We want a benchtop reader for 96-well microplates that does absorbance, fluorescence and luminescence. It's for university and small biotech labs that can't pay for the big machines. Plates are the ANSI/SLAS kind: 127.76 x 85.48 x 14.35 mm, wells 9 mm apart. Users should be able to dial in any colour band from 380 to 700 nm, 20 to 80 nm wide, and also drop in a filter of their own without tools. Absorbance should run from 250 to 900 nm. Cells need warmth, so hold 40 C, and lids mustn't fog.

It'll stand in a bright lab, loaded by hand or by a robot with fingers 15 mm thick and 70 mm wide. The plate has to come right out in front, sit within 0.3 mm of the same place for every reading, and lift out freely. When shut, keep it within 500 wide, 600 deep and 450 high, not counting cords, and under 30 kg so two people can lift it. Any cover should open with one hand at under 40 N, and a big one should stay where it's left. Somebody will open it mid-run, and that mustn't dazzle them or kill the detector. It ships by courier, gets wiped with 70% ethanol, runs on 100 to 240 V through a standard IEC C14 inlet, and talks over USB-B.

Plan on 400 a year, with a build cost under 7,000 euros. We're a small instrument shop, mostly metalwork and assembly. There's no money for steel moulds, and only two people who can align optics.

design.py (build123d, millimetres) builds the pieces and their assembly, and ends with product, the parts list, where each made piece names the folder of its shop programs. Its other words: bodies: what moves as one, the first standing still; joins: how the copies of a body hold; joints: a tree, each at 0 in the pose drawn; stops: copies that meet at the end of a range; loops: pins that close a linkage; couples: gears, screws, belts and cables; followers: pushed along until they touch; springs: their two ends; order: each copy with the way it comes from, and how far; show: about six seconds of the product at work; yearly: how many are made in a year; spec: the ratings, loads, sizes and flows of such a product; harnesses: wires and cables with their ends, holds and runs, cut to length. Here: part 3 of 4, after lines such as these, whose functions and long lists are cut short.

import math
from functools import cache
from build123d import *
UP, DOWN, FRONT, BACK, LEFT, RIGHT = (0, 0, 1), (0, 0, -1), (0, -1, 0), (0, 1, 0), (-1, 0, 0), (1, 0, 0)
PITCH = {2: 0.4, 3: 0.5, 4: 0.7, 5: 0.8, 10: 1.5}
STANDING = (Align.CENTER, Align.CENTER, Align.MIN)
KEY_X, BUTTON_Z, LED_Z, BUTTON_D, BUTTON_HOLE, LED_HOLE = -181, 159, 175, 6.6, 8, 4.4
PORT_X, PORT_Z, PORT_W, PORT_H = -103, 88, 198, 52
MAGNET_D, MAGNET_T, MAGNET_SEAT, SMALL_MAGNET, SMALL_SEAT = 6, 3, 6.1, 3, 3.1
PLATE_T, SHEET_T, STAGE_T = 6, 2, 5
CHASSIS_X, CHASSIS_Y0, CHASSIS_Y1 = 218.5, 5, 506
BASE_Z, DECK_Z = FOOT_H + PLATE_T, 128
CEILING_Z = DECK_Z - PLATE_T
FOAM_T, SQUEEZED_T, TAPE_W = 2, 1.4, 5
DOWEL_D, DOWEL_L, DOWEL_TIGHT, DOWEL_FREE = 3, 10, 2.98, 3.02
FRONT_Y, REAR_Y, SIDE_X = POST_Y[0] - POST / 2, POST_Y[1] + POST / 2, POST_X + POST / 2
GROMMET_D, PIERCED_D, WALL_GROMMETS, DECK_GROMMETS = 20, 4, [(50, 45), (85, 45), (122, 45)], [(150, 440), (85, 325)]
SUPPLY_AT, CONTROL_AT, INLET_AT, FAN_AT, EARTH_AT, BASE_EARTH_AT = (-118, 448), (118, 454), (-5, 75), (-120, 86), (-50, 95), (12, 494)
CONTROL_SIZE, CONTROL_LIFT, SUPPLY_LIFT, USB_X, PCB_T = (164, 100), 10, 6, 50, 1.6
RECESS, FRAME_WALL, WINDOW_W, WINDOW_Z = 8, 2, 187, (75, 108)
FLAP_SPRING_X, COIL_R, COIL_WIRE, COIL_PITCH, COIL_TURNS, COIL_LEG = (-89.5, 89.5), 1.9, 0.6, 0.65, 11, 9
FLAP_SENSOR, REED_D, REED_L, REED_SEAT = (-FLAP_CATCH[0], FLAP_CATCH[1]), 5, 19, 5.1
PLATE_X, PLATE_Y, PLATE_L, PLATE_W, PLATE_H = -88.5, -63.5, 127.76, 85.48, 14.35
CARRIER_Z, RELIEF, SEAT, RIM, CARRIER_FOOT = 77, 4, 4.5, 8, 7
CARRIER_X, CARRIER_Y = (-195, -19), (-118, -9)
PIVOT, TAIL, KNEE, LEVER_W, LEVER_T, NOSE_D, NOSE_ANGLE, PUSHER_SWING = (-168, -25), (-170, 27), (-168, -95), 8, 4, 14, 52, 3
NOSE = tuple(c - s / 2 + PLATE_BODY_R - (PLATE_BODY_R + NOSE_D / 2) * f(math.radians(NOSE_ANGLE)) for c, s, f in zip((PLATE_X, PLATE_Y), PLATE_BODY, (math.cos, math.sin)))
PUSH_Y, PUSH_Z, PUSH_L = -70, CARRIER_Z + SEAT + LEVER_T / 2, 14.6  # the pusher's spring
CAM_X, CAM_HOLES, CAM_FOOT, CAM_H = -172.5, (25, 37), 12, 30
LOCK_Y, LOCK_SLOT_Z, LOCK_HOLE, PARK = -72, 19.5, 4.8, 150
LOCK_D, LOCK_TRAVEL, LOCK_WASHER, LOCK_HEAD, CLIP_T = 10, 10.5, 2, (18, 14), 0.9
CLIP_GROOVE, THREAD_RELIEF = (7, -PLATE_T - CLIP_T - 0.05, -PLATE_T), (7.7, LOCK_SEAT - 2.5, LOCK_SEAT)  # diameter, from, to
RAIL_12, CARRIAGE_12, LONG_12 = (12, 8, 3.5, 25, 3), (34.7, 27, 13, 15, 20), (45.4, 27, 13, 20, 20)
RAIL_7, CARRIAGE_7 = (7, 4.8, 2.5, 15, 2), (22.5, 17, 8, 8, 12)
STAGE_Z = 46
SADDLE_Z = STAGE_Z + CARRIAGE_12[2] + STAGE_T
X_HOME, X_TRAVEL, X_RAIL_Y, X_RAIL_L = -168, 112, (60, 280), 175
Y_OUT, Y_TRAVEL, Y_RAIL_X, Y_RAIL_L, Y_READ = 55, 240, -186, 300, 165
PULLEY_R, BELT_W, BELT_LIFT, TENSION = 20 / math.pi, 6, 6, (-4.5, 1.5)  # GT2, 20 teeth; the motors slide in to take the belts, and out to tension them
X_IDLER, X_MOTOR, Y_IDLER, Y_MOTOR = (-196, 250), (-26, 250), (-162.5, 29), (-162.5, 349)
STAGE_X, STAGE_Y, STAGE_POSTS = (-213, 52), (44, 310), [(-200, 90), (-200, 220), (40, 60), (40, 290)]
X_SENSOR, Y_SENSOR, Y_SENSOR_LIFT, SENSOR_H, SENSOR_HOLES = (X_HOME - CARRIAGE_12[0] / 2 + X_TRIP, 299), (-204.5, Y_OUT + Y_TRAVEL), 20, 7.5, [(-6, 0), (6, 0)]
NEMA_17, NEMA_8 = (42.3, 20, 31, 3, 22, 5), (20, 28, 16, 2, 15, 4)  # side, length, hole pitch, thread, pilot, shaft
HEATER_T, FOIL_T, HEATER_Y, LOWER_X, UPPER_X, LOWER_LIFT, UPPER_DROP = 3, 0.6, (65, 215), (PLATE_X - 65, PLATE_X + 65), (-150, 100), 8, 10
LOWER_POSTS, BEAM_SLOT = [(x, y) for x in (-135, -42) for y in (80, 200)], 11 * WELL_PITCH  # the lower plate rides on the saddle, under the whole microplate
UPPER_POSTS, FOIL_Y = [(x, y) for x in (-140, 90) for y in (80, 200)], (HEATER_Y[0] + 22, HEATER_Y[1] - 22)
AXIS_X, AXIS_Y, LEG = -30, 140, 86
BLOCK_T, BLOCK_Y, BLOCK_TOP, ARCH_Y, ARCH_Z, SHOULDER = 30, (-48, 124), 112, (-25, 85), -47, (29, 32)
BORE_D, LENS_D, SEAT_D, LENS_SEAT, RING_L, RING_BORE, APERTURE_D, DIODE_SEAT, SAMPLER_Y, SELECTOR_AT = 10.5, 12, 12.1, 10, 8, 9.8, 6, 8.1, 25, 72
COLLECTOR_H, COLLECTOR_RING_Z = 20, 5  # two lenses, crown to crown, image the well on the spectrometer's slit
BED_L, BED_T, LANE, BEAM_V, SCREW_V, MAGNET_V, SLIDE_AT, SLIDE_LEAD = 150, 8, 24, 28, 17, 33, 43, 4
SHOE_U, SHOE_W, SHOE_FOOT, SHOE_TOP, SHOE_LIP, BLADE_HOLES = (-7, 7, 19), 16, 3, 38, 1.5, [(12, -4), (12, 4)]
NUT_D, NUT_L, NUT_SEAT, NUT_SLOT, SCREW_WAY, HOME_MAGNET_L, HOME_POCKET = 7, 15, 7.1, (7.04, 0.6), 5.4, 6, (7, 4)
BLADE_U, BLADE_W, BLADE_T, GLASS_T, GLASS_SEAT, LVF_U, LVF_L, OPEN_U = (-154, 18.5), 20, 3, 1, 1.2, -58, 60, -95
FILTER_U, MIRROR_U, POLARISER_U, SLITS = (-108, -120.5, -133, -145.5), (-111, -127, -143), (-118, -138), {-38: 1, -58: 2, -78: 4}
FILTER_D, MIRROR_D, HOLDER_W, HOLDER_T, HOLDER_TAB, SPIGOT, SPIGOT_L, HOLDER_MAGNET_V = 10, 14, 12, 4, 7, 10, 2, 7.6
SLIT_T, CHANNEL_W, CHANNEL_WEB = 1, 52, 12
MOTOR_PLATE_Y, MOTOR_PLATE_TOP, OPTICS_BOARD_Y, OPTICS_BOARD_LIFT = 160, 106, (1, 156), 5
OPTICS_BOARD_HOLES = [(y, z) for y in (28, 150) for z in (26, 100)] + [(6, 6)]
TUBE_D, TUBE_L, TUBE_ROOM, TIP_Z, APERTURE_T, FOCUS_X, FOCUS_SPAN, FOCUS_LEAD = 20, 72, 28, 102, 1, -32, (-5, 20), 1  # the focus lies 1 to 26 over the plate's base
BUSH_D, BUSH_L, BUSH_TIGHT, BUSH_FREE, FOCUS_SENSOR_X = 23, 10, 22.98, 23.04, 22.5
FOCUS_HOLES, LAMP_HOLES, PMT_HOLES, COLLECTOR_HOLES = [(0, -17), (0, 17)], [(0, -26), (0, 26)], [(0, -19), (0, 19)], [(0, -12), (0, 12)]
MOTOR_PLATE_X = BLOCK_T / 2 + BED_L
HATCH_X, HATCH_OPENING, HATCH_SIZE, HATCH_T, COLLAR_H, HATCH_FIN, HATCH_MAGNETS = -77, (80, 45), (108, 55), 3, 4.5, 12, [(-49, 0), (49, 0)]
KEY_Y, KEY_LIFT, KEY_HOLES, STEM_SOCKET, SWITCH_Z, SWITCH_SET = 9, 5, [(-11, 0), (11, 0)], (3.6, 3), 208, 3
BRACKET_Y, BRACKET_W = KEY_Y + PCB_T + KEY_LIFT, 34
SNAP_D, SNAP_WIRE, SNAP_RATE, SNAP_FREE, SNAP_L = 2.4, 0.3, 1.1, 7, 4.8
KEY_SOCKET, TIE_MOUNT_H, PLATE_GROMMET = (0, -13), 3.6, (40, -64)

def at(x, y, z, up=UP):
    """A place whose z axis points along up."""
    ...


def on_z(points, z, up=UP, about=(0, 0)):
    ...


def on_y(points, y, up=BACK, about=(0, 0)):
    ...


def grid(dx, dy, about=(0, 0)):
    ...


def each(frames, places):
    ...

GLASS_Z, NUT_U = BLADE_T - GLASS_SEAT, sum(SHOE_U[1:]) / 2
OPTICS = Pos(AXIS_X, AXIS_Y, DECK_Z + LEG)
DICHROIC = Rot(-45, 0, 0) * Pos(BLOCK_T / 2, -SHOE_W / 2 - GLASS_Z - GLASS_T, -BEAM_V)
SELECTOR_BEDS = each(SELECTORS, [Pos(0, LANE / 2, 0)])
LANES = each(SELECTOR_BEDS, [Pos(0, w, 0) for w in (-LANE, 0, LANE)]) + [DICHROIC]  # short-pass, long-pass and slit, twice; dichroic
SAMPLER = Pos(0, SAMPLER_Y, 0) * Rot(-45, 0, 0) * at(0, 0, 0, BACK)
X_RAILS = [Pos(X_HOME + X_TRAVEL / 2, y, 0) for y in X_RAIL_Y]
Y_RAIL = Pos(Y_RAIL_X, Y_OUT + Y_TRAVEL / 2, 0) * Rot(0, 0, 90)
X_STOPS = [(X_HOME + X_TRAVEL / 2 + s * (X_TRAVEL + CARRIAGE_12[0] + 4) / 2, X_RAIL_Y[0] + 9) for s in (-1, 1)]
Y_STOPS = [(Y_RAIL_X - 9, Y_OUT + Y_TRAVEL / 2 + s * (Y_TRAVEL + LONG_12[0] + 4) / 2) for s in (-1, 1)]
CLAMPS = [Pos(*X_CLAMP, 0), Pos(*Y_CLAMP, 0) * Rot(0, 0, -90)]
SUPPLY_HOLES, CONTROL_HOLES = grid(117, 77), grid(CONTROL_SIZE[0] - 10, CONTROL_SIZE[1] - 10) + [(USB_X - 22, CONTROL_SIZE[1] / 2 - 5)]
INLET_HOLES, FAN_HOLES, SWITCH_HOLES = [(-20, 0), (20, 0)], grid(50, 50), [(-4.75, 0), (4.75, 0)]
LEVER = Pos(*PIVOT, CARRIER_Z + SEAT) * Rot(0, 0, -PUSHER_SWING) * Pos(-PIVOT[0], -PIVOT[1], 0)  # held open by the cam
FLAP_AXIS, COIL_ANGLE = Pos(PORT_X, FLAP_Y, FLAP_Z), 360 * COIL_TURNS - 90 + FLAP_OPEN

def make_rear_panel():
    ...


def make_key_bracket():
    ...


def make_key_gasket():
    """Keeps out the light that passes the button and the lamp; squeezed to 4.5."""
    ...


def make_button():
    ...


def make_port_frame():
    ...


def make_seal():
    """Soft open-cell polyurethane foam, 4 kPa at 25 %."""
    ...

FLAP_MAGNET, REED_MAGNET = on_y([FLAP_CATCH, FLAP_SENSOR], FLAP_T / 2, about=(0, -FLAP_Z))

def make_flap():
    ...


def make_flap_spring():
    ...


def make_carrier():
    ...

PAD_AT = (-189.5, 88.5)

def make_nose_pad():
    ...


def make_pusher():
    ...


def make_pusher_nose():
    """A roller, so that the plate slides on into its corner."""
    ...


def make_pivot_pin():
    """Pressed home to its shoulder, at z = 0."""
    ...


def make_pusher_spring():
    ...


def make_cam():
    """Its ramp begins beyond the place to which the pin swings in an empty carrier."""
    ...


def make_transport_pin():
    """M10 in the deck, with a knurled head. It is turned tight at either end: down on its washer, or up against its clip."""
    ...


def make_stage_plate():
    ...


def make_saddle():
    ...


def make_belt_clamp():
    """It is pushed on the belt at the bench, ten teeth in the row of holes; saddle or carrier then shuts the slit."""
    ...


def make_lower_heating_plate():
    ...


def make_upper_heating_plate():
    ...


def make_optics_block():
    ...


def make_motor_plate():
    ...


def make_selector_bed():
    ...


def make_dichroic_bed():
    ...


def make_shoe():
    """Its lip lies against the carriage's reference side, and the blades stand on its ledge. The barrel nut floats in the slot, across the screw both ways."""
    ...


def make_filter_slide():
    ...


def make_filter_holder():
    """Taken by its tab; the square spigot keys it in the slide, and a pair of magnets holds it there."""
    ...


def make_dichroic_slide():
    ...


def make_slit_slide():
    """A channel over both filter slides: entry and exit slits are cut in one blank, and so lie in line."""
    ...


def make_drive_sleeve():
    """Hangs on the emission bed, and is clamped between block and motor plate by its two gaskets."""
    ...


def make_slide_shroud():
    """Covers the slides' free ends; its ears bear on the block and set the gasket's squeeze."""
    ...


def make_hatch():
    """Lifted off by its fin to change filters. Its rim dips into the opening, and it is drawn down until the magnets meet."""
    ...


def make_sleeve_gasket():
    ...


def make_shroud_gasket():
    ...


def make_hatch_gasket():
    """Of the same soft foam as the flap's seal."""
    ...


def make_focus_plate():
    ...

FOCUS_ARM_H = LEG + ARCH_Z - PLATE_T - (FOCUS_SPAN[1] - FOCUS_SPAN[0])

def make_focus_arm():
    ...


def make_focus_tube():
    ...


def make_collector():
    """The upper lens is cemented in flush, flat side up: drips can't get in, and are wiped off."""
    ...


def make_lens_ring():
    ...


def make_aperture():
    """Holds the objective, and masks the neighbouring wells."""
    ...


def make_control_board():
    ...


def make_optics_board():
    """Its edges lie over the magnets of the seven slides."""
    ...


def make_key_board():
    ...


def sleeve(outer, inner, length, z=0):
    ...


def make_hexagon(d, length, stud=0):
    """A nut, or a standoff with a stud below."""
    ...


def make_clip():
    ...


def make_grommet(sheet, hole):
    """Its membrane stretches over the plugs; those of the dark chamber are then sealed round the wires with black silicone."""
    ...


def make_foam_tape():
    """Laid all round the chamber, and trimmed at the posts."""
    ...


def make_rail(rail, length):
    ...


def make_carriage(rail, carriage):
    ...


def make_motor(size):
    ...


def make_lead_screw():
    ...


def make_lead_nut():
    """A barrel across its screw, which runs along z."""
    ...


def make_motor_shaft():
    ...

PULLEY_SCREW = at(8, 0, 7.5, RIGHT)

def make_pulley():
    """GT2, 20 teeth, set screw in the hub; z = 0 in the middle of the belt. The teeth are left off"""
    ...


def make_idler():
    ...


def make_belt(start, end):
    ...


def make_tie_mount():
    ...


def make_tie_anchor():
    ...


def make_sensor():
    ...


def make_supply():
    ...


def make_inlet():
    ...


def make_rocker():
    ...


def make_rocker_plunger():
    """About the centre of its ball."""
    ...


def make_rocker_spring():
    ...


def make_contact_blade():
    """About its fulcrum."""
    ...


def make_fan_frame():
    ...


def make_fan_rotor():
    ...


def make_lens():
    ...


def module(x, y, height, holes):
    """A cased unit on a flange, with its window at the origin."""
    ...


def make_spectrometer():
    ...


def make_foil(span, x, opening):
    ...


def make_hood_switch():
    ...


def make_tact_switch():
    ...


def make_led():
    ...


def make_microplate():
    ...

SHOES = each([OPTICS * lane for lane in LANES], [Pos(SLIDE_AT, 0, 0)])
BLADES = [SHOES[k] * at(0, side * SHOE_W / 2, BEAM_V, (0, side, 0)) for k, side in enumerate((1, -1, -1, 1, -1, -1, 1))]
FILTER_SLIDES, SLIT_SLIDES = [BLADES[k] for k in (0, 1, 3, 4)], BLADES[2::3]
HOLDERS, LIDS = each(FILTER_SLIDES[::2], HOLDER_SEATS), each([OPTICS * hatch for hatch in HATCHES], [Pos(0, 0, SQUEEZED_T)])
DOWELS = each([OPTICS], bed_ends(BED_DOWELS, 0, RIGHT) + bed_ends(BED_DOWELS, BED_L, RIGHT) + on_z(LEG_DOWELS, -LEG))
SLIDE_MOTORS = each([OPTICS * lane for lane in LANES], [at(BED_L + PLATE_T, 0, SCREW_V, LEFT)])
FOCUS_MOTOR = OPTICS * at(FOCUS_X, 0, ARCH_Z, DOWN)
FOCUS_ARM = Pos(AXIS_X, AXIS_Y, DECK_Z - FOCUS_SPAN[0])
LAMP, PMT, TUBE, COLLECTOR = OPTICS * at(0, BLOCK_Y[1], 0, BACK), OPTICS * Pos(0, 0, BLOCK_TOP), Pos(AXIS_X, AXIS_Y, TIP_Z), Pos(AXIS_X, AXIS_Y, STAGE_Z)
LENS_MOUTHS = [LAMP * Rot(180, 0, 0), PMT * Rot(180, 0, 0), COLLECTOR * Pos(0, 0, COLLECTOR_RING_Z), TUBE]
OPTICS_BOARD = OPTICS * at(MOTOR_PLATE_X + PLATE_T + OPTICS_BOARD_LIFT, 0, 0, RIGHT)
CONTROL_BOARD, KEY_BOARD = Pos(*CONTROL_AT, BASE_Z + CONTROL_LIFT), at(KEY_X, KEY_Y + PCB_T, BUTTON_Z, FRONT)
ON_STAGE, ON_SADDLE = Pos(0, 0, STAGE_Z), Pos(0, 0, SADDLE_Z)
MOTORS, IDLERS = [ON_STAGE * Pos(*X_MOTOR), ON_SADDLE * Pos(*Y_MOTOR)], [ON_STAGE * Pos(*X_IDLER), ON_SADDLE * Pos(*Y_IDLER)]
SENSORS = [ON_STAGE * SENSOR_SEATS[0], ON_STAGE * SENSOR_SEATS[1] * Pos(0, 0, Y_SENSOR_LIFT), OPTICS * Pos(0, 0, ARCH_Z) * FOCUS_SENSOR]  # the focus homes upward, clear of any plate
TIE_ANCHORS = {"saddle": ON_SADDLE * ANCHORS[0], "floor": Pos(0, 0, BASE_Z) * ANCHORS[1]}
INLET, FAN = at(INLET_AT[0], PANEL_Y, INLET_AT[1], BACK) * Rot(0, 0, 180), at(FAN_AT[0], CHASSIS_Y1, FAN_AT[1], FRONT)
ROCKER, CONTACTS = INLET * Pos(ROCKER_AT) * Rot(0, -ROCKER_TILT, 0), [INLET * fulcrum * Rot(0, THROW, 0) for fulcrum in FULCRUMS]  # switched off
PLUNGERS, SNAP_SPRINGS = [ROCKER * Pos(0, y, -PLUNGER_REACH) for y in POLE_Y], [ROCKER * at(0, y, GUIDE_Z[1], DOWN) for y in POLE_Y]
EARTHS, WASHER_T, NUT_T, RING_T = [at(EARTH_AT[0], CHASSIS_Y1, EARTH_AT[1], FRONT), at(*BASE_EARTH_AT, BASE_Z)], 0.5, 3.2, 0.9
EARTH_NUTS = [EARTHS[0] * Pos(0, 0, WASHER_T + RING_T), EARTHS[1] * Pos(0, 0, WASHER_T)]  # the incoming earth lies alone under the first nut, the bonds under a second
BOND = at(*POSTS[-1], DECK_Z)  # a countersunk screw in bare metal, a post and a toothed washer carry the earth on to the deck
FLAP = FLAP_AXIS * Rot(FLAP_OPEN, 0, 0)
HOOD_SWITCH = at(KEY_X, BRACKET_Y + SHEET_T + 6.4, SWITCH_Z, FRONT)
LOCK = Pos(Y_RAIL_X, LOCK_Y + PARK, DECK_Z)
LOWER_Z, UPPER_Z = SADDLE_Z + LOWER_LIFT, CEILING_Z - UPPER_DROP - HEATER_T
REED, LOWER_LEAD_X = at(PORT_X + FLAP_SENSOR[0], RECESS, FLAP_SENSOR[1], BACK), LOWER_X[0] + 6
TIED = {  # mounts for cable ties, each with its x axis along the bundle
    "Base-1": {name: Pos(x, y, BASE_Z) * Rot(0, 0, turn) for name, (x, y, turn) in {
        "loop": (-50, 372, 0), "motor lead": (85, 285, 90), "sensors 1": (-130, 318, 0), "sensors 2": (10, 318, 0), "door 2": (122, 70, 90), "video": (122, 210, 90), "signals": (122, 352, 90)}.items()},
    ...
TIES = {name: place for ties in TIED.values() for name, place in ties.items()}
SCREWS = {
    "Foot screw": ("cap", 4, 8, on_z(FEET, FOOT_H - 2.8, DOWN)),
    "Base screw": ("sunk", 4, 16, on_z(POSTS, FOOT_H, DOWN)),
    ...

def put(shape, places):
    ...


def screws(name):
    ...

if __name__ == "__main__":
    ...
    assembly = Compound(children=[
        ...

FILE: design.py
        *put(make_foam_tape(), [Pos(0, 0, BASE_Z), Pos(0, 0, CEILING_Z - FOAM_T)]),  # Foam tape
        Pos(0, CHASSIS_Y1, 0) * make_rear_panel(),  # Rear panel-1
        *put(make_grommet(SHEET_T, PIERCED_D), on_y(WALL_GROMMETS, REAR_Y)),  # Wall grommet
        *put(make_grommet(PLATE_T, PIERCED_D), on_z(DECK_GROMMETS, CEILING_Z)),  # Deck grommet
        OPTICS * at(MOTOR_PLATE_X, *PLATE_GROMMET, RIGHT) * make_grommet(PLATE_T, 14),  # Plate grommet-1
        *put(make_tie_mount(), TIES.values()),  # Tie mount
        *put(make_tie_anchor(), TIE_ANCHORS.values()),  # Tie anchor
        Pos(PORT_X, 0, PORT_Z) * make_port_frame(),  # Port frame-1
        Pos(PORT_X, RECESS, PORT_Z) * make_seal(),  # Seal-1
        FLAP * make_flap(),  # Flap-1
        *put(make_flap_spring(), [FLAP_AXIS * Pos(x, 0, 0) for x in FLAP_SPRING_X]),  # Flap spring
        *put(sleeve(2, 0, 16), [FLAP_AXIS * at(s * PORT_W / 2, 0, 0, (-s, 0, 0)) for s in (-1, 1)]),  # Flap pin
        REED * sleeve(REED_D, 0, REED_L),  # Flap sensor-1
        FLAP * REED_MAGNET * Rot(180, 0, 0) * sleeve(SMALL_MAGNET, 0, SMALL_MAGNET),  # Sensor magnet-1
        Pos(0, 0, CARRIER_Z) * make_carrier(),  # Carrier-1
        at(PAD_AT[0], CARRIER_Y[0], PAD_AT[1], FRONT) * make_nose_pad(),  # Nose pad-1
        LEVER * make_pusher(),  # Pusher-1
        LEVER * Pos(*NOSE, LEVER_T) * make_pusher_nose(),  # Pusher nose-1
        LEVER * Pos(*TAIL, 0) * sleeve(3, 0, 16),  # Cam pin-1
        *put(make_pivot_pin(), [LEVER * Pos(*PIVOT), LEVER * Pos(*NOSE, LEVER_T)]),  # Pivot pin
        at(CARRIER_X[0] + 8, PUSH_Y, PUSH_Z, RIGHT) * make_pusher_spring(),  # Pusher spring-1
        Pos(CAM_X, 0, CEILING_Z) * make_cam(),  # Cam-1
        Pos(PLATE_X, PLATE_Y, CARRIER_Z + SEAT) * make_microplate(),  # Microplate-1
        LOCK * make_transport_pin(),  # Transport pin-1
        LOCK * Pos(0, 0, -PLATE_T - CLIP_T) * make_clip(),  # Pin clip-1
        LOCK * sleeve(20, LOCK_D + 0.5, LOCK_WASHER),  # Pin washer-1
        *put(make_hexagon(4, STAGE_Z - STAGE_T - BASE_Z, 6), on_z(STAGE_POSTS, BASE_Z)),  # Stage standoff
        ON_STAGE * make_stage_plate(),  # Stage plate-1
        ON_SADDLE * make_saddle(),  # Saddle-1
        *put(make_rail(RAIL_12, X_RAIL_L), each([ON_STAGE], X_RAILS)),  # X rail
        *put(make_carriage(RAIL_12, CARRIAGE_12), [Pos(X_HOME, y, STAGE_Z) for y in X_RAIL_Y]),  # X carriage
        ON_SADDLE * Y_RAIL * make_rail(RAIL_12, Y_RAIL_L),  # Y rail-1
        Pos(Y_RAIL_X, Y_OUT, SADDLE_Z) * Rot(0, 0, 90) * make_carriage(RAIL_12, LONG_12),  # Y carriage-1
        *put(sleeve(4, 0, 12), on_z(X_STOPS, STAGE_Z - STAGE_T) + on_z(Y_STOPS, SADDLE_Z - STAGE_T)),  # Stop pin
        *put(make_motor(NEMA_17), each(MOTORS, [Pos(0, 0, -STAGE_T)])),  # Stage motor
        *put(make_motor_shaft(), each(MOTORS, [Pos(0, 0, -STAGE_T)])),  # Motor shaft
        *put(make_pulley(), each(MOTORS, [Pos(0, 0, BELT_LIFT)])),  # Pulley
        *put(sleeve(5, 3.1, BELT_LIFT + 4.5), IDLERS),  # Idler hub
        *put(make_idler(), each(IDLERS, [Pos(0, 0, BELT_LIFT)])),  # Idler
        Pos((X_IDLER[0] + X_MOTOR[0]) / 2, X_MOTOR[1], STAGE_Z + BELT_LIFT) * make_belt(X_IDLER, X_MOTOR),  # X belt-1
        Pos(Y_MOTOR[0], (Y_IDLER[1] + Y_MOTOR[1]) / 2, SADDLE_Z + BELT_LIFT) * Rot(0, 0, 90) * make_belt(Y_IDLER, Y_MOTOR),  # Y belt-1
        *put(make_belt_clamp(), [Pos(0, 0, SADDLE_Z - STAGE_T) * CLAMPS[0], Pos(0, 0, CARRIER_Z) * CLAMPS[1]]),  # Belt clamp
        *put(make_hexagon(3, Y_SENSOR_LIFT, 6), each(SENSORS[1:2], on_z(SENSOR_HOLES, -Y_SENSOR_LIFT))),  # Sensor standoff
        *put(make_sensor(), SENSORS),  # Home sensor
        *put(make_hexagon(3, LOWER_LIFT, 6), on_z(LOWER_POSTS, SADDLE_Z)),  # Lower spacer
        *put(make_hexagon(3, UPPER_DROP, 6), on_z(UPPER_POSTS, CEILING_Z, DOWN)),  # Upper spacer
        Pos(0, 0, LOWER_Z) * make_lower_heating_plate(),  # Lower heating plate-1
        Pos(0, 0, UPPER_Z) * make_upper_heating_plate(),  # Upper heating plate-1
        Pos(0, 0, LOWER_Z - FOIL_T) * make_foil(LOWER_X, PLATE_X, (BEAM_SLOT + 12, 14)),  # Lower foil heater-1
        Pos(0, 0, UPPER_Z + HEATER_T) * make_foil(UPPER_X, AXIS_X, (28, 28)),  # Upper foil heater-1
        COLLECTOR * make_collector(),  # Collector-1
        COLLECTOR * Pos(0, 0, -STAGE_T) * make_spectrometer(),  # Spectrometer-1
        OPTICS * make_optics_block(),  # Optics block-1
        OPTICS * Pos(MOTOR_PLATE_X, 0, 0) * make_motor_plate(),  # Motor plate-1
        *put(make_selector_bed(), each([OPTICS], SELECTOR_BEDS)),  # Selector bed
        OPTICS * DICHROIC * make_dichroic_bed(),  # Dichroic bed-1
        *put(sleeve(DOWEL_D, 0, DOWEL_L), each(DOWELS, [Pos(0, 0, -DOWEL_L / 2)])),  # Dowel
        *put(make_rail(RAIL_7, BED_L), [OPTICS * lane * Pos(BED_L / 2, 0, 0) for lane in LANES]),  # Slide rail
        *put(make_carriage(RAIL_7, CARRIAGE_7), SHOES),  # Slide carriage
        *put(make_shoe(), SHOES),  # Shoe
        *put(sleeve(MAGNET_D, 0, HOME_MAGNET_L), each(SHOES, [at(SHOE_U[2] + HOME_MAGNET_L / 2, 0, MAGNET_V, LEFT)])),  # Home magnet
        *put(make_motor(NEMA_8), SLIDE_MOTORS),  # Slide motor
        *put(make_lead_screw(), SLIDE_MOTORS),  # Lead screw
        *put(make_lead_nut(), each(SHOES, [at(NUT_U, 0, SCREW_V, LEFT)])),  # Lead nut
        *put(make_filter_slide(), FILTER_SLIDES),  # Filter slide
        *put(Box(LVF_L, 12, GLASS_T, align=STANDING), each(FILTER_SLIDES[::2], [Pos(LVF_U, 0, GLASS_Z)])),  # Variable shortpass
        *put(Box(LVF_L, 12, GLASS_T, align=STANDING), each(FILTER_SLIDES[1::2], [Pos(LVF_U, 0, GLASS_Z)])),  # Variable longpass
        *put(make_filter_holder(), HOLDERS),  # Filter holder
        *put(sleeve(FILTER_D, 0, GLASS_T), each(HOLDERS, [Pos(0, 0, HOLDER_T / 2)])),  # Fixed filter
        *put(sleeve(SMALL_MAGNET, 0, SMALL_MAGNET), each(HOLDERS, [at(0, HOLDER_MAGNET_V, 0)])),  # Holder magnet
        *put(sleeve(SMALL_MAGNET, 0, SMALL_MAGNET), each(HOLDERS, [at(0, HOLDER_MAGNET_V, 0, DOWN)])),  # Seat magnet
        BLADES[6] * make_dichroic_slide(),  # Dichroic slide-1
        BLADES[6] * Pos(LVF_U, 0, GLASS_Z) * Box(LVF_L, 18, GLASS_T, align=STANDING),  # Variable dichroic-1
        *put(sleeve(MIRROR_D, 0, GLASS_T), each(BLADES[6:], [Pos(u, 0, GLASS_Z) for u in MIRROR_U[1:]])),  # Fixed dichroic
        BLADES[6] * Pos(MIRROR_U[0], 0, GLASS_Z) * sleeve(MIRROR_D, 0, GLASS_T),  # Absorbance mirror-1
        *put(make_slit_slide(), SLIT_SLIDES),  # Slit slide
        *put(Box(13, 13, 0.5, align=STANDING), each(SLIT_SLIDES, [Pos(u, 0, CHANNEL_W) for u in POLARISER_U])),  # Polariser
        OPTICS * make_drive_sleeve(),  # Drive sleeve-1
        *put(make_sleeve_gasket(), [OPTICS * Pos(x, 0) for x in (BLOCK_T / 2 + SQUEEZED_T - FOAM_T, MOTOR_PLATE_X - SQUEEZED_T)]),  # Sleeve gasket
        OPTICS * make_slide_shroud(),  # Slide shroud-1
        OPTICS * Pos(-BLOCK_T / 2 - SQUEEZED_T, 0) * make_shroud_gasket(),  # Shroud gasket-1
        *put(make_hatch(), LIDS),  # Hatch
        *put(make_hatch_gasket(), LIDS),  # Hatch gasket
        *put(sleeve(MAGNET_D, 0, MAGNET_T), each(LIDS, on_z(HATCH_MAGNETS, -SQUEEZED_T))),  # Hatch magnet
        *put(sleeve(MAGNET_D, 0, MAGNET_T), each(LIDS, on_z(HATCH_MAGNETS, -SQUEEZED_T, DOWN))),  # Shroud magnet
        OPTICS * SAMPLER * Box(20, 19, 1, align=STANDING),  # Beam sampler-1
        OPTICS * Pos(0, SAMPLER_Y, ARCH_Z) * sleeve(8, 0, 12),  # Reference diode-1
        OPTICS * Pos(0, SAMPLER_Y, ARCH_Z + 12) * sleeve(8, 0, GLASS_T),  # Attenuator-1
        *put(make_lens(), each(LENS_MOUTHS, [Pos(0, 0, RING_L)]) + [COLLECTOR * at(0, 0, COLLECTOR_H, DOWN)]),  # Lens
        *put(make_lens_ring(), LENS_MOUTHS[:3]),  # Lens ring
        TUBE * make_aperture(),  # Aperture-1
        TUBE * make_focus_tube(),  # Focus tube-1
        *put(sleeve(BUSH_D, TUBE_D, BUSH_L), [OPTICS * at(0, 0, ARCH_Z - PLATE_T), OPTICS * at(0, 0, -LEG, DOWN)]),  # Focus bush
        FOCUS_ARM * make_focus_arm(),  # Focus arm-1
        OPTICS * Pos(0, 0, ARCH_Z) * make_focus_plate(),  # Focus plate-1
        FOCUS_MOTOR * make_motor(NEMA_8),  # Focus motor-1
        FOCUS_MOTOR * sleeve(4, 0, 45, -7),  # Focus screw-1
        FOCUS_ARM * Pos(FOCUS_X, 0, 0) * sleeve(7, 4, FOCUS_ARM_H),  # Focus nut-1
        LAMP * module((-22, 22), (-21, 21), 100, LAMP_HOLES),  # Flash lamp-1
        PMT * module((-15, 75), (-13, 13), 28, PMT_HOLES),
        *put(make_hexagon(3, OPTICS_BOARD_LIFT, 6), each([OPTICS_BOARD], on_z(OPTICS_BOARD_HOLES, -OPTICS_BOARD_LIFT)) + each([KEY_BOARD], on_z(KEY_HOLES, -KEY_LIFT))),  # Short standoff
        *put(make_hexagon(3, CONTROL_LIFT, 6), each([CONTROL_BOARD], on_z(CONTROL_HOLES, -CONTROL_LIFT))),  # Long standoff
        OPTICS_BOARD * make_optics_board(),  # Optics board-1
        CONTROL_BOARD * make_control_board(),  # Control board-1
        KEY_BOARD * make_key_board(),  # Key board-1
        make_key_bracket(),  # Key bracket-1
        KEY_BOARD * Pos(0, 0, PCB_T) * make_key_gasket(),  # Key gasket-1
        KEY_BOARD * Pos(0, 0, PCB_T) * make_tact_switch(),  # Eject switch-1
        KEY_BOARD * Pos(0, 0, PCB_T) * sleeve(3.5, 0, 5.25, 1.75),  # Switch stem-1
        KEY_BOARD * Pos(0, 0, PCB_T + 4) * make_button(),  # Button-1
        KEY_BOARD * Pos(0, LED_Z - BUTTON_Z, PCB_T + 4) * make_led(),  # Status lamp-1
        HOOD_SWITCH * make_hood_switch(),  # Hood switch-1
        HOOD_SWITCH * at(-2.5, 8.1, 3.2, FRONT) * sleeve(2, 0, 3.6),  # Switch plunger-1
        *put(make_hexagon(2, 1.6), on_y(SWITCH_HOLES, BRACKET_Y, FRONT, (KEY_X, SWITCH_Z))),  # Switch nut
        *put(sleeve(6, 3.2, SUPPLY_LIFT), on_z(SUPPLY_HOLES, BASE_Z, about=SUPPLY_AT)),  # Supply spacer
        Pos(*SUPPLY_AT, BASE_Z + SUPPLY_LIFT) * make_supply(),  # Power supply-1
        INLET * make_inlet(),  # Mains inlet-1
        ROCKER * make_rocker(),  # Mains rocker-1
        *put(make_rocker_spring(), SNAP_SPRINGS),  # Rocker spring
        *put(make_rocker_plunger(), PLUNGERS),  # Rocker plunger
        *put(make_contact_blade(), CONTACTS),  # Contact blade
        FAN * make_fan_frame(),  # Fan-1
        FAN * make_fan_rotor(),  # Fan rotor-1
        *put(make_hexagon(3, 2.4), each([INLET], on_z(INLET_HOLES, -SHEET_T, DOWN)) + each([FAN], on_z(FAN_HOLES, 15)) + on_y(KEY_HOLES, BRACKET_Y + SHEET_T, BACK, (KEY_X, BUTTON_Z))),  # Nut
        *[earth * Pos(0, 0, -sheet) * sleeve(4, 0, 18) for earth, sheet in zip(EARTHS, (SHEET_T, PLATE_T))],  # Earth stud
        *put(sleeve(8, 4.3, WASHER_T), EARTHS + [BOND]),  # Toothed washer
        *put(make_hexagon(4, NUT_T), EARTH_NUTS),  # Earth nut
        *[nut * Pos(0, 0, NUT_T + rings * RING_T) * make_hexagon(4, 5) for nut, rings in zip(EARTH_NUTS, (2, 1))],  # Earth lock nut
        *screws("Foot screw"),  # Foot screw
        *screws("Base screw"),  # Base screw
        *screws("Post screw"),  # Post screw
        *screws("Wall screw"),  # Wall screw
        *screws("Panel screw"),  # Panel screw
        *screws("Lug screw"),  # Lug screw
        *screws("Port screw"),  # Port screw
        *screws("Stage screw"),  # Stage screw
        *screws("Rail screw"),  # Rail screw
        *screws("Saddle screw"),  # Saddle screw
        *screws("Carrier screw"),  # Carrier screw
        *screws("X clamp screw"),  # X clamp screw
        *screws("Clamp screw"),  # Clamp screw
        *screws("Anchor screw"),  # Anchor screw
        *screws("Motor screw"),  # Motor screw
        *screws("Pulley screw"),  # Pulley screw
        *screws("Idler screw"),  # Idler screw
        *screws("Sensor screw"),  # Sensor screw
        *screws("Spring screw"),  # Spring screw
        *screws("Cam screw"),  # Cam screw
        *screws("Heater screw"),  # Heater screw
        *screws("Collector screw"),  # Collector screw
        *screws("Block screw"),  # Block screw
        *screws("Motor plate screw"),  # Motor plate screw
        *screws("Long bed screw"),  # Long bed screw
        *screws("Short bed screw"),  # Short bed screw
        *screws("Slide rail screw"),  # Slide rail screw
        *screws("Shoe screw"),  # Shoe screw
        *screws("Slide motor screw"),  # Slide motor screw
        *screws("Slide screw"),  # Slide screw
        *screws("Slit screw"),  # Slit screw
        *screws("Shroud screw"),  # Shroud screw
        *screws("Focus motor screw"),  # Focus motor screw
        *screws("Focus plate screw"),  # Focus plate screw
        *screws("Tube screw"),  # Tube screw
        *screws("Module screw"),  # Module screw
        *screws("Board screw"),  # Board screw
        *screws("Switch screw"),  # Switch screw
        *screws("Supply screw"),  # Supply screw
        *screws("Inlet screw"),  # Inlet screw
        *screws("Fan screw"),  # Fan screw
        *screws("Hinge screw"),  # Hinge screw
        *screws("Leaf screw"),  # Leaf screw
        *screws("Hood screw"),  # Hood screw
    ])


def copies(name, first, last=None):
    return [f"{name}-{k}" for k in range(first, (last or first) + 1)]


def every(name):
    return copies(name, 1, len(SCREWS[name][3]))


def share(name, k, count):
    """The k-th lot of count copies."""
    return copies(name, (k - 1) * count + 1, k * count)


def fit(names, way=None, travel=30):
    return {"put": names.split(", ") if isinstance(names, str) else names, **({"from": way, "travel": travel} if way else {})}


def group(name, *steps):
    return {"group": name, "steps": list(steps)}


def made(material, finish, *names, **more):
    return {name: {"folder": name.lower().replace(" ", "_"), "material": material, "finish": finish, **more} for name in names}


def unit(what, material, finish, grams, **more):
    return {"bought": what, "material": material, "finish": finish, "grams": grams, **more}


def threads(d, length, places, male=False, pitch=None):
    return [{"male": male, "d": d, "pitch": pitch or PITCH[d], "from": tuple(p.position), "to": tuple((p * Pos(0, 0, -length)).position)} for p in places]


def standoff(d, length, material="steel", finish="zinc steel"):
    return unit(f"hexagon standoff M{d}x{length}, male-female, {material}", material, finish, round(length * d / (14 if material == "steel" else 90), 1),
                threads=threads(d, 6, [Pos()], True) + threads(d, min(length - 0.6, 3 * d), [Pos(0, 0, length)]))

def motor_threads(size):
    return threads(size[3], 1.5 * size[3], on_z(grid(size[2], size[2]), 0))


def carriage_threads(rail, carriage):
    return threads(rail[4], rail[4] + 0.5, on_z(grid(*carriage[3:]), carriage[2]))


def point(place, x=0, y=0, z=0):
    return tuple(round(c, 3) for c in (place * Pos(x, y, z)).position)


def way(place, x=0, y=0, z=1):
    return tuple(round(c, 4) for c in (place * Pos(x, y, z)).position - place.position)


def joint(name, kind, on, where, axis, span=None, **more):
    return {"name": name, "type": kind, "on": on, "moves": name, "at": where, "axis": axis, **({"range": span} if span else {}), **more}


def stop(name, value, *between):
    return {"joint": name, "at": value, "between": between}


ALU, SHEET, BLACK, STEEL, SILICA = "aluminium 6061-T6", "aluminium 5052-H32", "#18181a anodised aluminium", "stainless steel 303", "quartz glass"
STANDARDS = {"cap": "ISO4762", "button": "ISO7380", "sunk": "ISO10642", "set": "ISO4026"}
STAGE_MOTOR, SLIDE_MOTOR = "stepper motor NEMA 17 x 20, 0.14 Nm, 24 V 0.7 A", "stepper motor NEMA 8 x 28 with lead screw T4 x 4, 0.016 Nm, 24 V 0.2 A"
FOCUS_DRIVE, IDLER_UNIT = "stepper motor NEMA 8 x 28 with lead screw T4 x 1, 0.016 Nm, 24 V 0.2 A", "GT2 idler, 20 teeth, on ball bearings"
TORQUE_HINGE, FAN_UNIT = "torque hinge 50 x 50, 1.6 Nm", "fan 60 x 15, 24 V 2 W"
INLET_UNIT = f"IEC C14 inlet with two-pole rocker switch and fuse T2.5A, 250 V 10 A, 3 N; switch springs of free length {SNAP_FREE} and {SNAP_RATE} N/mm"
MICROSWITCH, TACT_SWITCH = "subminiature microswitch 20 x 10 x 6.4, 30 V 3 A", "tact switch 6 x 6 x 7, 2.5 N"

PIECES = {
    **made("cast polyurethane", "#e9eaee paint", "Housing", "Hood"),
    **made("cast polyurethane", "#6a2382 paint", "Strip"),
    **made("mild steel S235", "zinc steel", "Hinge arm"),
    **made(SHEET, BLACK, "Base", "Deck", "Chamber wall", "Rear wall", "Lower heating plate", "Upper heating plate", "Slit slide", "Pusher"),
    **made(SHEET, "aluminium", "Key bracket"),
    **made(SHEET, "#e9eaee paint", "Rear panel"),
    **made(ALU, BLACK, "Stage plate", "Saddle", "Post", "Port frame", "Carrier", "Belt clamp", "Collector", "Optics block", "Motor plate", "Selector bed", "Dichroic bed", "Shoe",
           "Filter slide", "Filter holder", "Dichroic slide", "Focus plate", "Focus arm", "Lens ring", "Aperture", "Button"),
    **made(ALU, "#6a2382 anodised aluminium", "Flap"),
    **made("acetal (POM)", "black plastic", "Cam"),
    **made("acetal (POM)", "white plastic", "Pusher nose"),
    **made("cast polyurethane", "black paint", "Drive sleeve", "Slide shroud", "Hatch"),
    **made("brass C360", "blackened brass", "Focus tube"),
    **made("PET", "white plastic", "Nose pad"),
    **made(STEEL, "stainless steel", "Pivot pin", "Transport pin"),
    **made("stainless spring steel 301", "stainless steel", "Flap spring", flexible=True),
    **made("stainless spring steel 301", "stainless steel", "Pusher spring"),
    **made("foam", "black foam", "Seal", "Key gasket", "Sleeve gasket", "Shroud gasket", "Hatch gasket"),
    **made("FR4", "green plastic", "Control board", "Optics board", "Key board"),
    **{name: {"bought": f"{STANDARDS[kind]} M{d}x{length}"} for name, (kind, d, length, _) in SCREWS.items()},
    **{name: {"bought": size} for name, size in {
        "Small insert": "INSERT M3x6", "Large insert": "INSERT M5x8", "Flap pin": "ISO2338 2x16", "Cam pin": "ISO2338 3x16", "Stop pin": "ISO2338 4x12", "Pin clip": "DIN6799 7",
        "Pin washer": "ISO7089 M10", "Leaf nut": "ISO4035 M5", "Switch nut": "ISO4032 M2", "Dowel": "ISO2338 3x10", "Hatch magnet": "MAGNET 6x3", "Shroud magnet": "MAGNET 6x3",
        "Holder magnet": "MAGNET 3x3", "Seat magnet": "MAGNET 3x3", "Home magnet": "MAGNET 6x6", "Nut": "ISO4032 M3", "Earth nut": "ISO4032 M4", "Earth lock nut": "ISO10511 M4", "Earth stud": "STUD M4x18"}.items()},
    "Catch magnet": {"bought": "MAGNET 6x3", "finish": "black paint"},
    "Sensor magnet": {"bought": "MAGNET 3x3", "finish": "black paint"},
    "Wide washer": unit("large washer ISO7093 M3, 9 x 0.8", "steel", "zinc steel", 0.35),
    "Supply spacer": unit("aluminium round spacer M3 x 6, plain, outside 6", "aluminium", "aluminium", 0.3),
    "Focus bush": unit("wrapped composite bush 20 x 23 x 10", "mild steel strip with sintered bronze and PTFE lining", "tin-plated steel", 7.6),
    "Foam tape": unit("self-adhesive closed-cell EPDM foam tape 5 x 2, 1.6 m", "foam", "black foam", 2),
    "Toothed washer": unit("toothed lock washer M4, DIN 6798 A", "steel", "zinc steel", 0.2),
    "Status lamp": unit("LED 3 mm, violet-white, 20 mA", "epoxy", "#d9cdee plastic", 0.2),
    "Microplate": unit("96-well microplate, flat bottom, ANSI/SLAS 1-2004", "PS", "#e2e4e8 plastic", 45, prop=True),
    "Foot": unit("rubber foot 20 x 10 with steel washer", "rubber", "dark grey rubber", 4),
    "Wall grommet": unit("rubber membrane grommet 20 for 2 mm sheet", "rubber", "black rubber", 2),
    "Tie mount": unit("self-adhesive cable tie mount 13 x 13", "PA6", "black plastic", 0.3),
    "Tie anchor": unit("screw-fixed cable tie mount 13 x 19.5, for M3", "PA6", "black plastic", 0.4),
    "Deck grommet": unit("rubber membrane grommet 20 for 6 mm sheet", "rubber", "black rubber", 3),
    "Plate grommet": unit("rubber grommet 20 x 14 for 6 mm sheet", "rubber", "black rubber", 3),
    "Fixed leaf": unit(TORQUE_HINGE, "zinc", "black paint", 70),
    "Moving leaf": unit(TORQUE_HINGE, "zinc", "black paint", 50),
    "Stage standoff": standoff(4, STAGE_Z - STAGE_T - BASE_Z),
    "Sensor standoff": standoff(3, Y_SENSOR_LIFT),
    "Lower spacer": standoff(3, LOWER_LIFT, "PA6", "black plastic"),
    "Upper spacer": standoff(3, UPPER_DROP, "PA6", "black plastic"),
    "Short standoff": standoff(3, OPTICS_BOARD_LIFT),
    "Long standoff": standoff(3, CONTROL_LIFT),
    "X rail": unit("miniature profile rail 12 x 175", "stainless steel", "steel", 110),
    "Y rail": unit("miniature profile rail 12 x 300", "stainless steel", "steel", 190),
    "Slide rail": unit("miniature profile rail 7 x 150", "stainless steel", "steel", 33),
    "X carriage": unit("ball carriage for miniature rail 12", "stainless steel", "steel", 34, threads=carriage_threads(RAIL_12, CARRIAGE_12)),
    "Y carriage": unit("long ball carriage for miniature rail 12", "stainless steel", "steel", 54, threads=carriage_threads(RAIL_12, LONG_12)),
    "Slide carriage": unit("ball carriage for miniature rail 7", "stainless steel", "steel", 10, threads=carriage_threads(RAIL_7, CARRIAGE_7)),
    "Stage motor": unit(STAGE_MOTOR, "steel", "blackened steel", 130, threads=motor_threads(NEMA_17)),
    "Motor shaft": unit(STAGE_MOTOR, "steel", "steel", 4),
    "Pulley": unit("GT2 pulley, 20 teeth, bore 5", "aluminium", "aluminium", 6, threads=threads(3, 5.5, [PULLEY_SCREW])),
    "Idler hub": unit(IDLER_UNIT, "steel", "steel", 1),
    "Idler": unit(IDLER_UNIT, "aluminium", "aluminium", 4),
    "X belt": unit("timing belt GT2 380 x 6", "rubber", "black rubber", 3),
    "Y belt": unit("timing belt GT2 680 x 6", "rubber", "black rubber", 5),
    "Slide motor": unit(SLIDE_MOTOR, "steel", "blackened steel", 50, threads=motor_threads(NEMA_8)),
    "Lead screw": unit(SLIDE_MOTOR, "stainless steel", "steel", 13, threads=threads(4, 136, [Pos(0, 0, 140)], True, 1)),
    "Lead nut": unit("barrel lead nut T4 x 4, four starts, 7 x 15", "bronze", "brass", 4, threads=threads(4, NUT_D, [Pos(0, 0, NUT_D / 2)], pitch=1)),
    "Focus motor": unit(FOCUS_DRIVE, "steel", "blackened steel", 50, threads=motor_threads(NEMA_8)),
    "Focus screw": unit(FOCUS_DRIVE, "stainless steel", "steel", 3, threads=threads(4, 34, [Pos(0, 0, 38)], True, 1)),
    "Focus nut": unit("lead nut T4 x 1, 7 x 8", "bronze", "brass", 2, threads=threads(4, FOCUS_ARM_H, [Pos(0, 0, FOCUS_ARM_H)], pitch=1)),
    "Home sensor": unit("flat inductive sensor 24 x 8 x 7.5, 24 V 10 mA, NPN", "PBT", "black plastic", 8),
    "Flap sensor": unit("reed sensor 5 x 19, normally open, 100 V 0.5 A", "PBT", "black plastic", 2),
    "Lower foil heater": unit("polyimide foil heater 24 V 20 W with thermistor and thermal fuse 77 C", "polyimide", "#b8741a plastic", 10),
    "Upper foil heater": unit("polyimide foil heater 24 V 35 W with thermistor and thermal fuse 77 C", "polyimide", "#b8741a plastic", 18),
    "Spectrometer": unit("miniature CCD spectrometer 220 to 1000 nm with 16-bit converter and serial port, 5 V 0.5 W", "aluminium", "black paint", 90, threads=threads(3, 6, on_z(COLLECTOR_HOLES, 0))),
    "Flash lamp": unit("xenon flash lamp module 24 V 5 W", "aluminium", "aluminium", 170),
    "Photomultiplier": unit("photomultiplier module with high-voltage supply, 5 V 0.1 W", "aluminium", "black paint", 110),
    "Reference diode": unit("silicon photodiode, UV grade, in a can 8 x 12", "steel", "steel", 2),
    "Attenuator": unit("neutral density filter 8 x 1, OD 2, fused silica", SILICA, "clear", 0.1),
    "Lens": unit("plano-convex lens 12 mm, f 25, fused silica", SILICA, "clear", 0.7),
    "Beam sampler": unit("fused silica window 20 x 19 x 1", SILICA, "clear", 0.8),
    "Variable shortpass": unit("linear variable short-pass filter 60 x 12 x 1, 320 to 850 nm", SILICA, "clear", 1.6),
    "Variable longpass": unit("linear variable long-pass filter 60 x 12 x 1, 310 to 850 nm", SILICA, "clear", 1.6),
    "Variable dichroic": unit("linear variable dichroic mirror 60 x 18 x 1, 340 to 740 nm", SILICA, "clear", 2.4),
    "Fixed filter": unit("band-pass filter 10 x 1", SILICA, "clear", 0.2),
    "Fixed dichroic": unit("dichroic mirror 14 x 1", SILICA, "clear", 0.3),
    "Absorbance mirror": unit("aluminised mirror 14 x 1, 200 to 1000 nm", SILICA, "chrome", 0.3),
    "Polariser": unit("wire-grid polariser 13 x 13 x 0.5", SILICA, "clear", 0.2),
    "Eject switch": unit(TACT_SWITCH, "PA6", "black plastic", 0.3),
    "Switch stem": unit(TACT_SWITCH, "PA6", "black plastic", 0.1),
    "Hood switch": unit(MICROSWITCH, "PBT", "black plastic", 2),
    "Switch plunger": unit(MICROSWITCH, "PBT", "red plastic", 0.1),
    "Power supply": unit("enclosed power supply 100 to 240 V in, 24 V 150 W out", "aluminium", "aluminium", 480, threads=threads(3, 2.5, on_z(SUPPLY_HOLES, 0, DOWN))),
    "Mains inlet": unit(INLET_UNIT, "PA6", "black plastic", 25),
    "Mains rocker": unit(INLET_UNIT, "PA6", "black plastic", 1),
    "Rocker spring": unit(INLET_UNIT, "spring steel", "steel", 0.04),
    "Rocker plunger": unit(INLET_UNIT, "PA6", "white plastic", 0.03),
    "Contact blade": unit(INLET_UNIT, "brass", "silver", 0.7),
    "Fan": unit(FAN_UNIT, "PBT", "black plastic", 25),
    "Fan rotor": unit(FAN_UNIT, "PBT", "black plastic", 15),
}
PIECES["Transport pin"]["threads"] = threads(LOCK_D, THREAD_RELIEF[1] + PLATE_T - 1, [Pos(0, 0, THREAD_RELIEF[1])], True)
PIECES["Deck"]["threads"] = threads(LOCK_D, PLATE_T, [Pos(Y_RAIL_X, LOCK_Y + PARK, 0)])

# The seven slides, each with its glass
SLIDES = ["excitation short-pass", "excitation long-pass", "excitation slits", "emission short-pass", "emission long-pass", "emission slits", "dichroic"]
SLIDE_SPAN = (CARRIAGE_7[0] / 2 - SLIDE_AT, BED_L - SHOE_U[2] - SLIDE_AT)
FRAMES = ["Filter slide-1", "Filter slide-2", "Slit slide-1", "Filter slide-3", "Filter slide-4", "Slit slide-2", "Dichroic slide-1"]
GLASS = {"Filter slide-1": ["Variable shortpass-1", *share("Seat magnet", 1, 4)], "Filter slide-2": ["Variable longpass-1"], "Slit slide-1": share("Polariser", 1, 2),
         "Filter slide-3": ["Variable shortpass-2", *share("Seat magnet", 2, 4)], "Filter slide-4": ["Variable longpass-2"], "Slit slide-2": share("Polariser", 2, 2),
         "Dichroic slide-1": ["Variable dichroic-1", "Absorbance mirror-1", *copies("Fixed dichroic", 1, 2)]}
FRAME_SCREWS = [share("Slide screw", 1, 2), share("Slide screw", 2, 2), share("Slit screw", 1, 2), share("Slide screw", 3, 2), share("Slide screw", 4, 2), share("Slit screw", 2, 2), share("Slide screw", 5, 2)]
BEDS, SIDES = {"Selector bed-1": (0, 1, 2), "Selector bed-2": (3, 4, 5), "Dichroic bed-1": (6,)}, ("excitation", "emission")


def slide_steps(k):
    """A shoe with its nut, magnet and frame, built aside."""
    n, frame, out = k + 1, FRAMES[k], way(BLADES[k])
    return [fit(f"Slide carriage-{n}"), fit(f"Shoe-{n}", way(SHOES[k])), fit(share("Shoe screw", n, 4), way(SHOES[k])), fit(f"Home magnet-{n}", RIGHT), fit(f"Lead nut-{n}", out),
            fit(frame, way(SHOES[k])), fit(FRAME_SCREWS[k], out, 60), fit(GLASS[frame], out)]


def bed_steps(n, bed):
    """A bed with its dowels and rails goes on the motor plate, and its slides are wound on to their screws one by one."""
    rails = [step for k in BEDS[bed] for step in (fit(f"Slide rail-{k + 1}", way(SHOES[k])), fit(share("Slide rail screw", k + 1, 4), way(SHOES[k])))]
    return [group(f"bed {n}", fit(bed), fit(share("Dowel", n, 2), LEFT), fit(share("Dowel", n + 3, 2), RIGHT), *rails), fit(f"@bed {n}", LEFT), fit(share("Short bed screw", n, 2), RIGHT),
            *[step for k in BEDS[bed] for step in (group(SLIDES[k], *slide_steps(k)), fit(f"@{SLIDES[k]}", LEFT, 180))]]


TIE_MOUNTS = {piece: [f"Tie mount-{[*TIES].index(name) + 1}" for name in ties] for piece, ties in TIED.items()}
BODIES = {
    "frame": ["Base-1"],
    "hood": ["Hood-1", *copies("Large insert", 5, 8), *copies("Moving leaf", 1, 2), *copies("Hinge arm", 1, 2), *every("Leaf screw"), *copies("Leaf nut", 1, 4), *every("Hood screw"),
             *copies("Catch magnet", 3, 4)],
    "saddle": ["Saddle-1", "X carriage-1", "X carriage-2", "Y rail-1", "Stop pin-3", "Stop pin-4", "Stage motor-2", "Idler hub-2", "Idler screw-2", "Y belt-1", "Belt clamp-1",
               *every("Rail screw")[14:], *every("Saddle screw"), *every("X clamp screw"), *share("Motor screw", 2, 4), "Tie anchor-1", "Anchor screw-1", *TIE_MOUNTS["Saddle-1"],
               "Lower heating plate-1", "Lower foil heater-1", *copies("Lower spacer", 1, 4), *share("Heater screw", 1, 4)],
    "carrier": ["Carrier-1", "Y carriage-1", "Nose pad-1", "Pivot pin-1", "Belt clamp-2", "Spring screw-1", "Pusher spring-1", *every("Carrier screw"), *every("Clamp screw")],
    "pusher": ["Pusher-1", "Pivot pin-2", "Cam pin-1"],
    "roller": ["Pusher nose-1"],
    "plate": ["Microplate-1"],
    "flap": ["Flap-1", "Catch magnet-6", "Sensor magnet-1"],
    **{f"{axis} motor": [f"Motor shaft-{n}", f"Pulley-{n}", f"Pulley screw-{n}"] for n, axis in ((1, "x"), (2, "y"))},
    **{f"{axis} idler": [f"Idler-{n}"] for n, axis in ((1, "x"), (2, "y"))},
    **{name: [copy for step in slide_steps(k) for copy in step["put"]] for k, name in enumerate(SLIDES)},
    **{f"{name} screw": [f"Lead screw-{k + 1}"] for k, name in enumerate(SLIDES)},
    **{f"{side} hatch": [f"Hatch-{n}", f"Hatch gasket-{n}", *share("Hatch magnet", n, 2)] for n, side in enumerate(SIDES, 1)},
    **{f"filter {n}": [f"Filter holder-{n}", f"Fixed filter-{n}", f"Holder magnet-{n}"] for n in range(1, 9)},
    "focus": ["Focus arm-1", "Focus tube-1", "Aperture-1", "Lens-4", "Focus nut-1", "Tube screw-1"],
    "focus screw": ["Focus screw-1"],
    "transport pin": ["Transport pin-1", "Pin clip-1"],
    "button": ["Switch stem-1", "Button-1"],
    "hood switch": ["Switch plunger-1"],
    "rocker": ["Mains rocker-1", *copies("Rocker spring", 1, 2)],
    **{f"{name.lower()} {n}": [f"{name}-{n}"] for name in ("Rocker plunger", "Contact blade") for n in (1, 2)},
    "fan": ["Fan rotor-1"],
}

JOINS = [
    *[[copy, "Housing-1", "overmould"] for copy in copies("Small insert", 1, 7) + copies("Large insert", 1, 4)],
    *[[copy, "Hood-1", "overmould"] for copy in copies("Large insert", 5, 8)],
    *[[copy, "Rear wall-1", "snap"] for copy in copies("Wall grommet", 1, 3)], *[[copy, "Deck-1", "snap"] for copy in copies("Deck grommet", 1, 2)], ["Plate grommet-1", "Motor plate-1", "snap"],
    *[[mount, plate, "glue"] for plate in TIE_MOUNTS for mount in TIE_MOUNTS[plate]], ["Pin clip-1", "Transport pin-1", "snap"],
    *[[a, b, "press"] for a, b in [
        ("Flap pin-1", "Port frame-1"), ("Flap pin-2", "Port frame-1"), ("Pivot pin-1", "Carrier-1"), ("Pivot pin-2", "Pusher-1"), ("Cam pin-1", "Pusher-1"),
        ("Small insert-8", "Cam-1"), ("Small insert-9", "Cam-1"), ("Focus bush-1", "Focus plate-1"), ("Focus bush-2", "Deck-1"),
        *[(dowel, piece) for n, piece in enumerate([*BEDS, *BEDS, "Deck-1"], 1) for dowel in share("Dowel", n, 2)],
        ("Stop pin-1", "Stage plate-1"), ("Stop pin-2", "Stage plate-1"), ("Stop pin-3", "Saddle-1"), ("Stop pin-4", "Saddle-1"), ("Earth stud-1", "Rear panel-1"), ("Earth stud-2", "Base-1")]],  # the earth studs are self-clinching, with flush serrated heads
    *[[a, b, "glue"] for a, b in [("Spring screw-1", "Carrier-1"), ("Tube screw-1", "Focus arm-1"), ("Pulley screw-1", "Pulley-1"), ("Pulley screw-2", "Pulley-2"),
                                  ("Idler screw-1", "Stage plate-1"), ("Idler screw-2", "Saddle-1")]],  # thread locker
    *[[a, b, "glue"] for a, b in [
        ("Strip-1", "Housing-1"), ("Seal-1", "Port frame-1"), ("Lower foil heater-1", "Lower heating plate-1"), ("Upper foil heater-1", "Upper heating plate-1"),
        ("Beam sampler-1", "Optics block-1"), ("Reference diode-1", "Optics block-1"), ("Focus nut-1", "Focus arm-1"), ("Nose pad-1", "Carrier-1"), ("Button-1", "Switch stem-1"),
        ("Lens ring-1", "Optics block-1"), ("Lens ring-2", "Optics block-1"), ("Lens ring-3", "Collector-1"), ("Aperture-1", "Focus tube-1"), ("Key gasket-1", "Key board-1"), ("Pin washer-1", "Deck-1"),
        *zip(copies("Catch magnet", 1, 6), ("Housing-1", "Housing-1", "Hood-1", "Hood-1", "Port frame-1", "Flap-1")),
        *[(glass, frame) for frame in GLASS for glass in GLASS[frame]], *[(f"Home magnet-{n}", f"Shoe-{n}") for n in range(1, 8)],
        ("Foam tape-1", "Base-1"), ("Foam tape-2", "Deck-1"), ("Lens-5", "Collector-1"), ("Attenuator-1", "Reference diode-1"), ("Flap sensor-1", "Port frame-1"), ("Sensor magnet-1", "Flap-1"),
        *[(copy, "Drive sleeve-1") for copy in copies("Sleeve gasket", 1, 2)], *[(copy, "Slide shroud-1") for copy in ["Shroud gasket-1", *copies("Shroud magnet", 1, 4)]],
        *[(copy, body[0]) for name, body in BODIES.items() if "hatch" in name or "filter" in name for copy in body[1:]]]],
    ["Eject switch-1", "Key board-1", "solder"], ["Status lamp-1", "Key board-1", "solder"],
]

HATCH_LIFT, HOLDER_LIFT = 40, 10
BELT_RATIO = math.radians(PULLEY_R)  # mm a degree
INSIDE = {"y motor": Y_READ / BELT_RATIO}
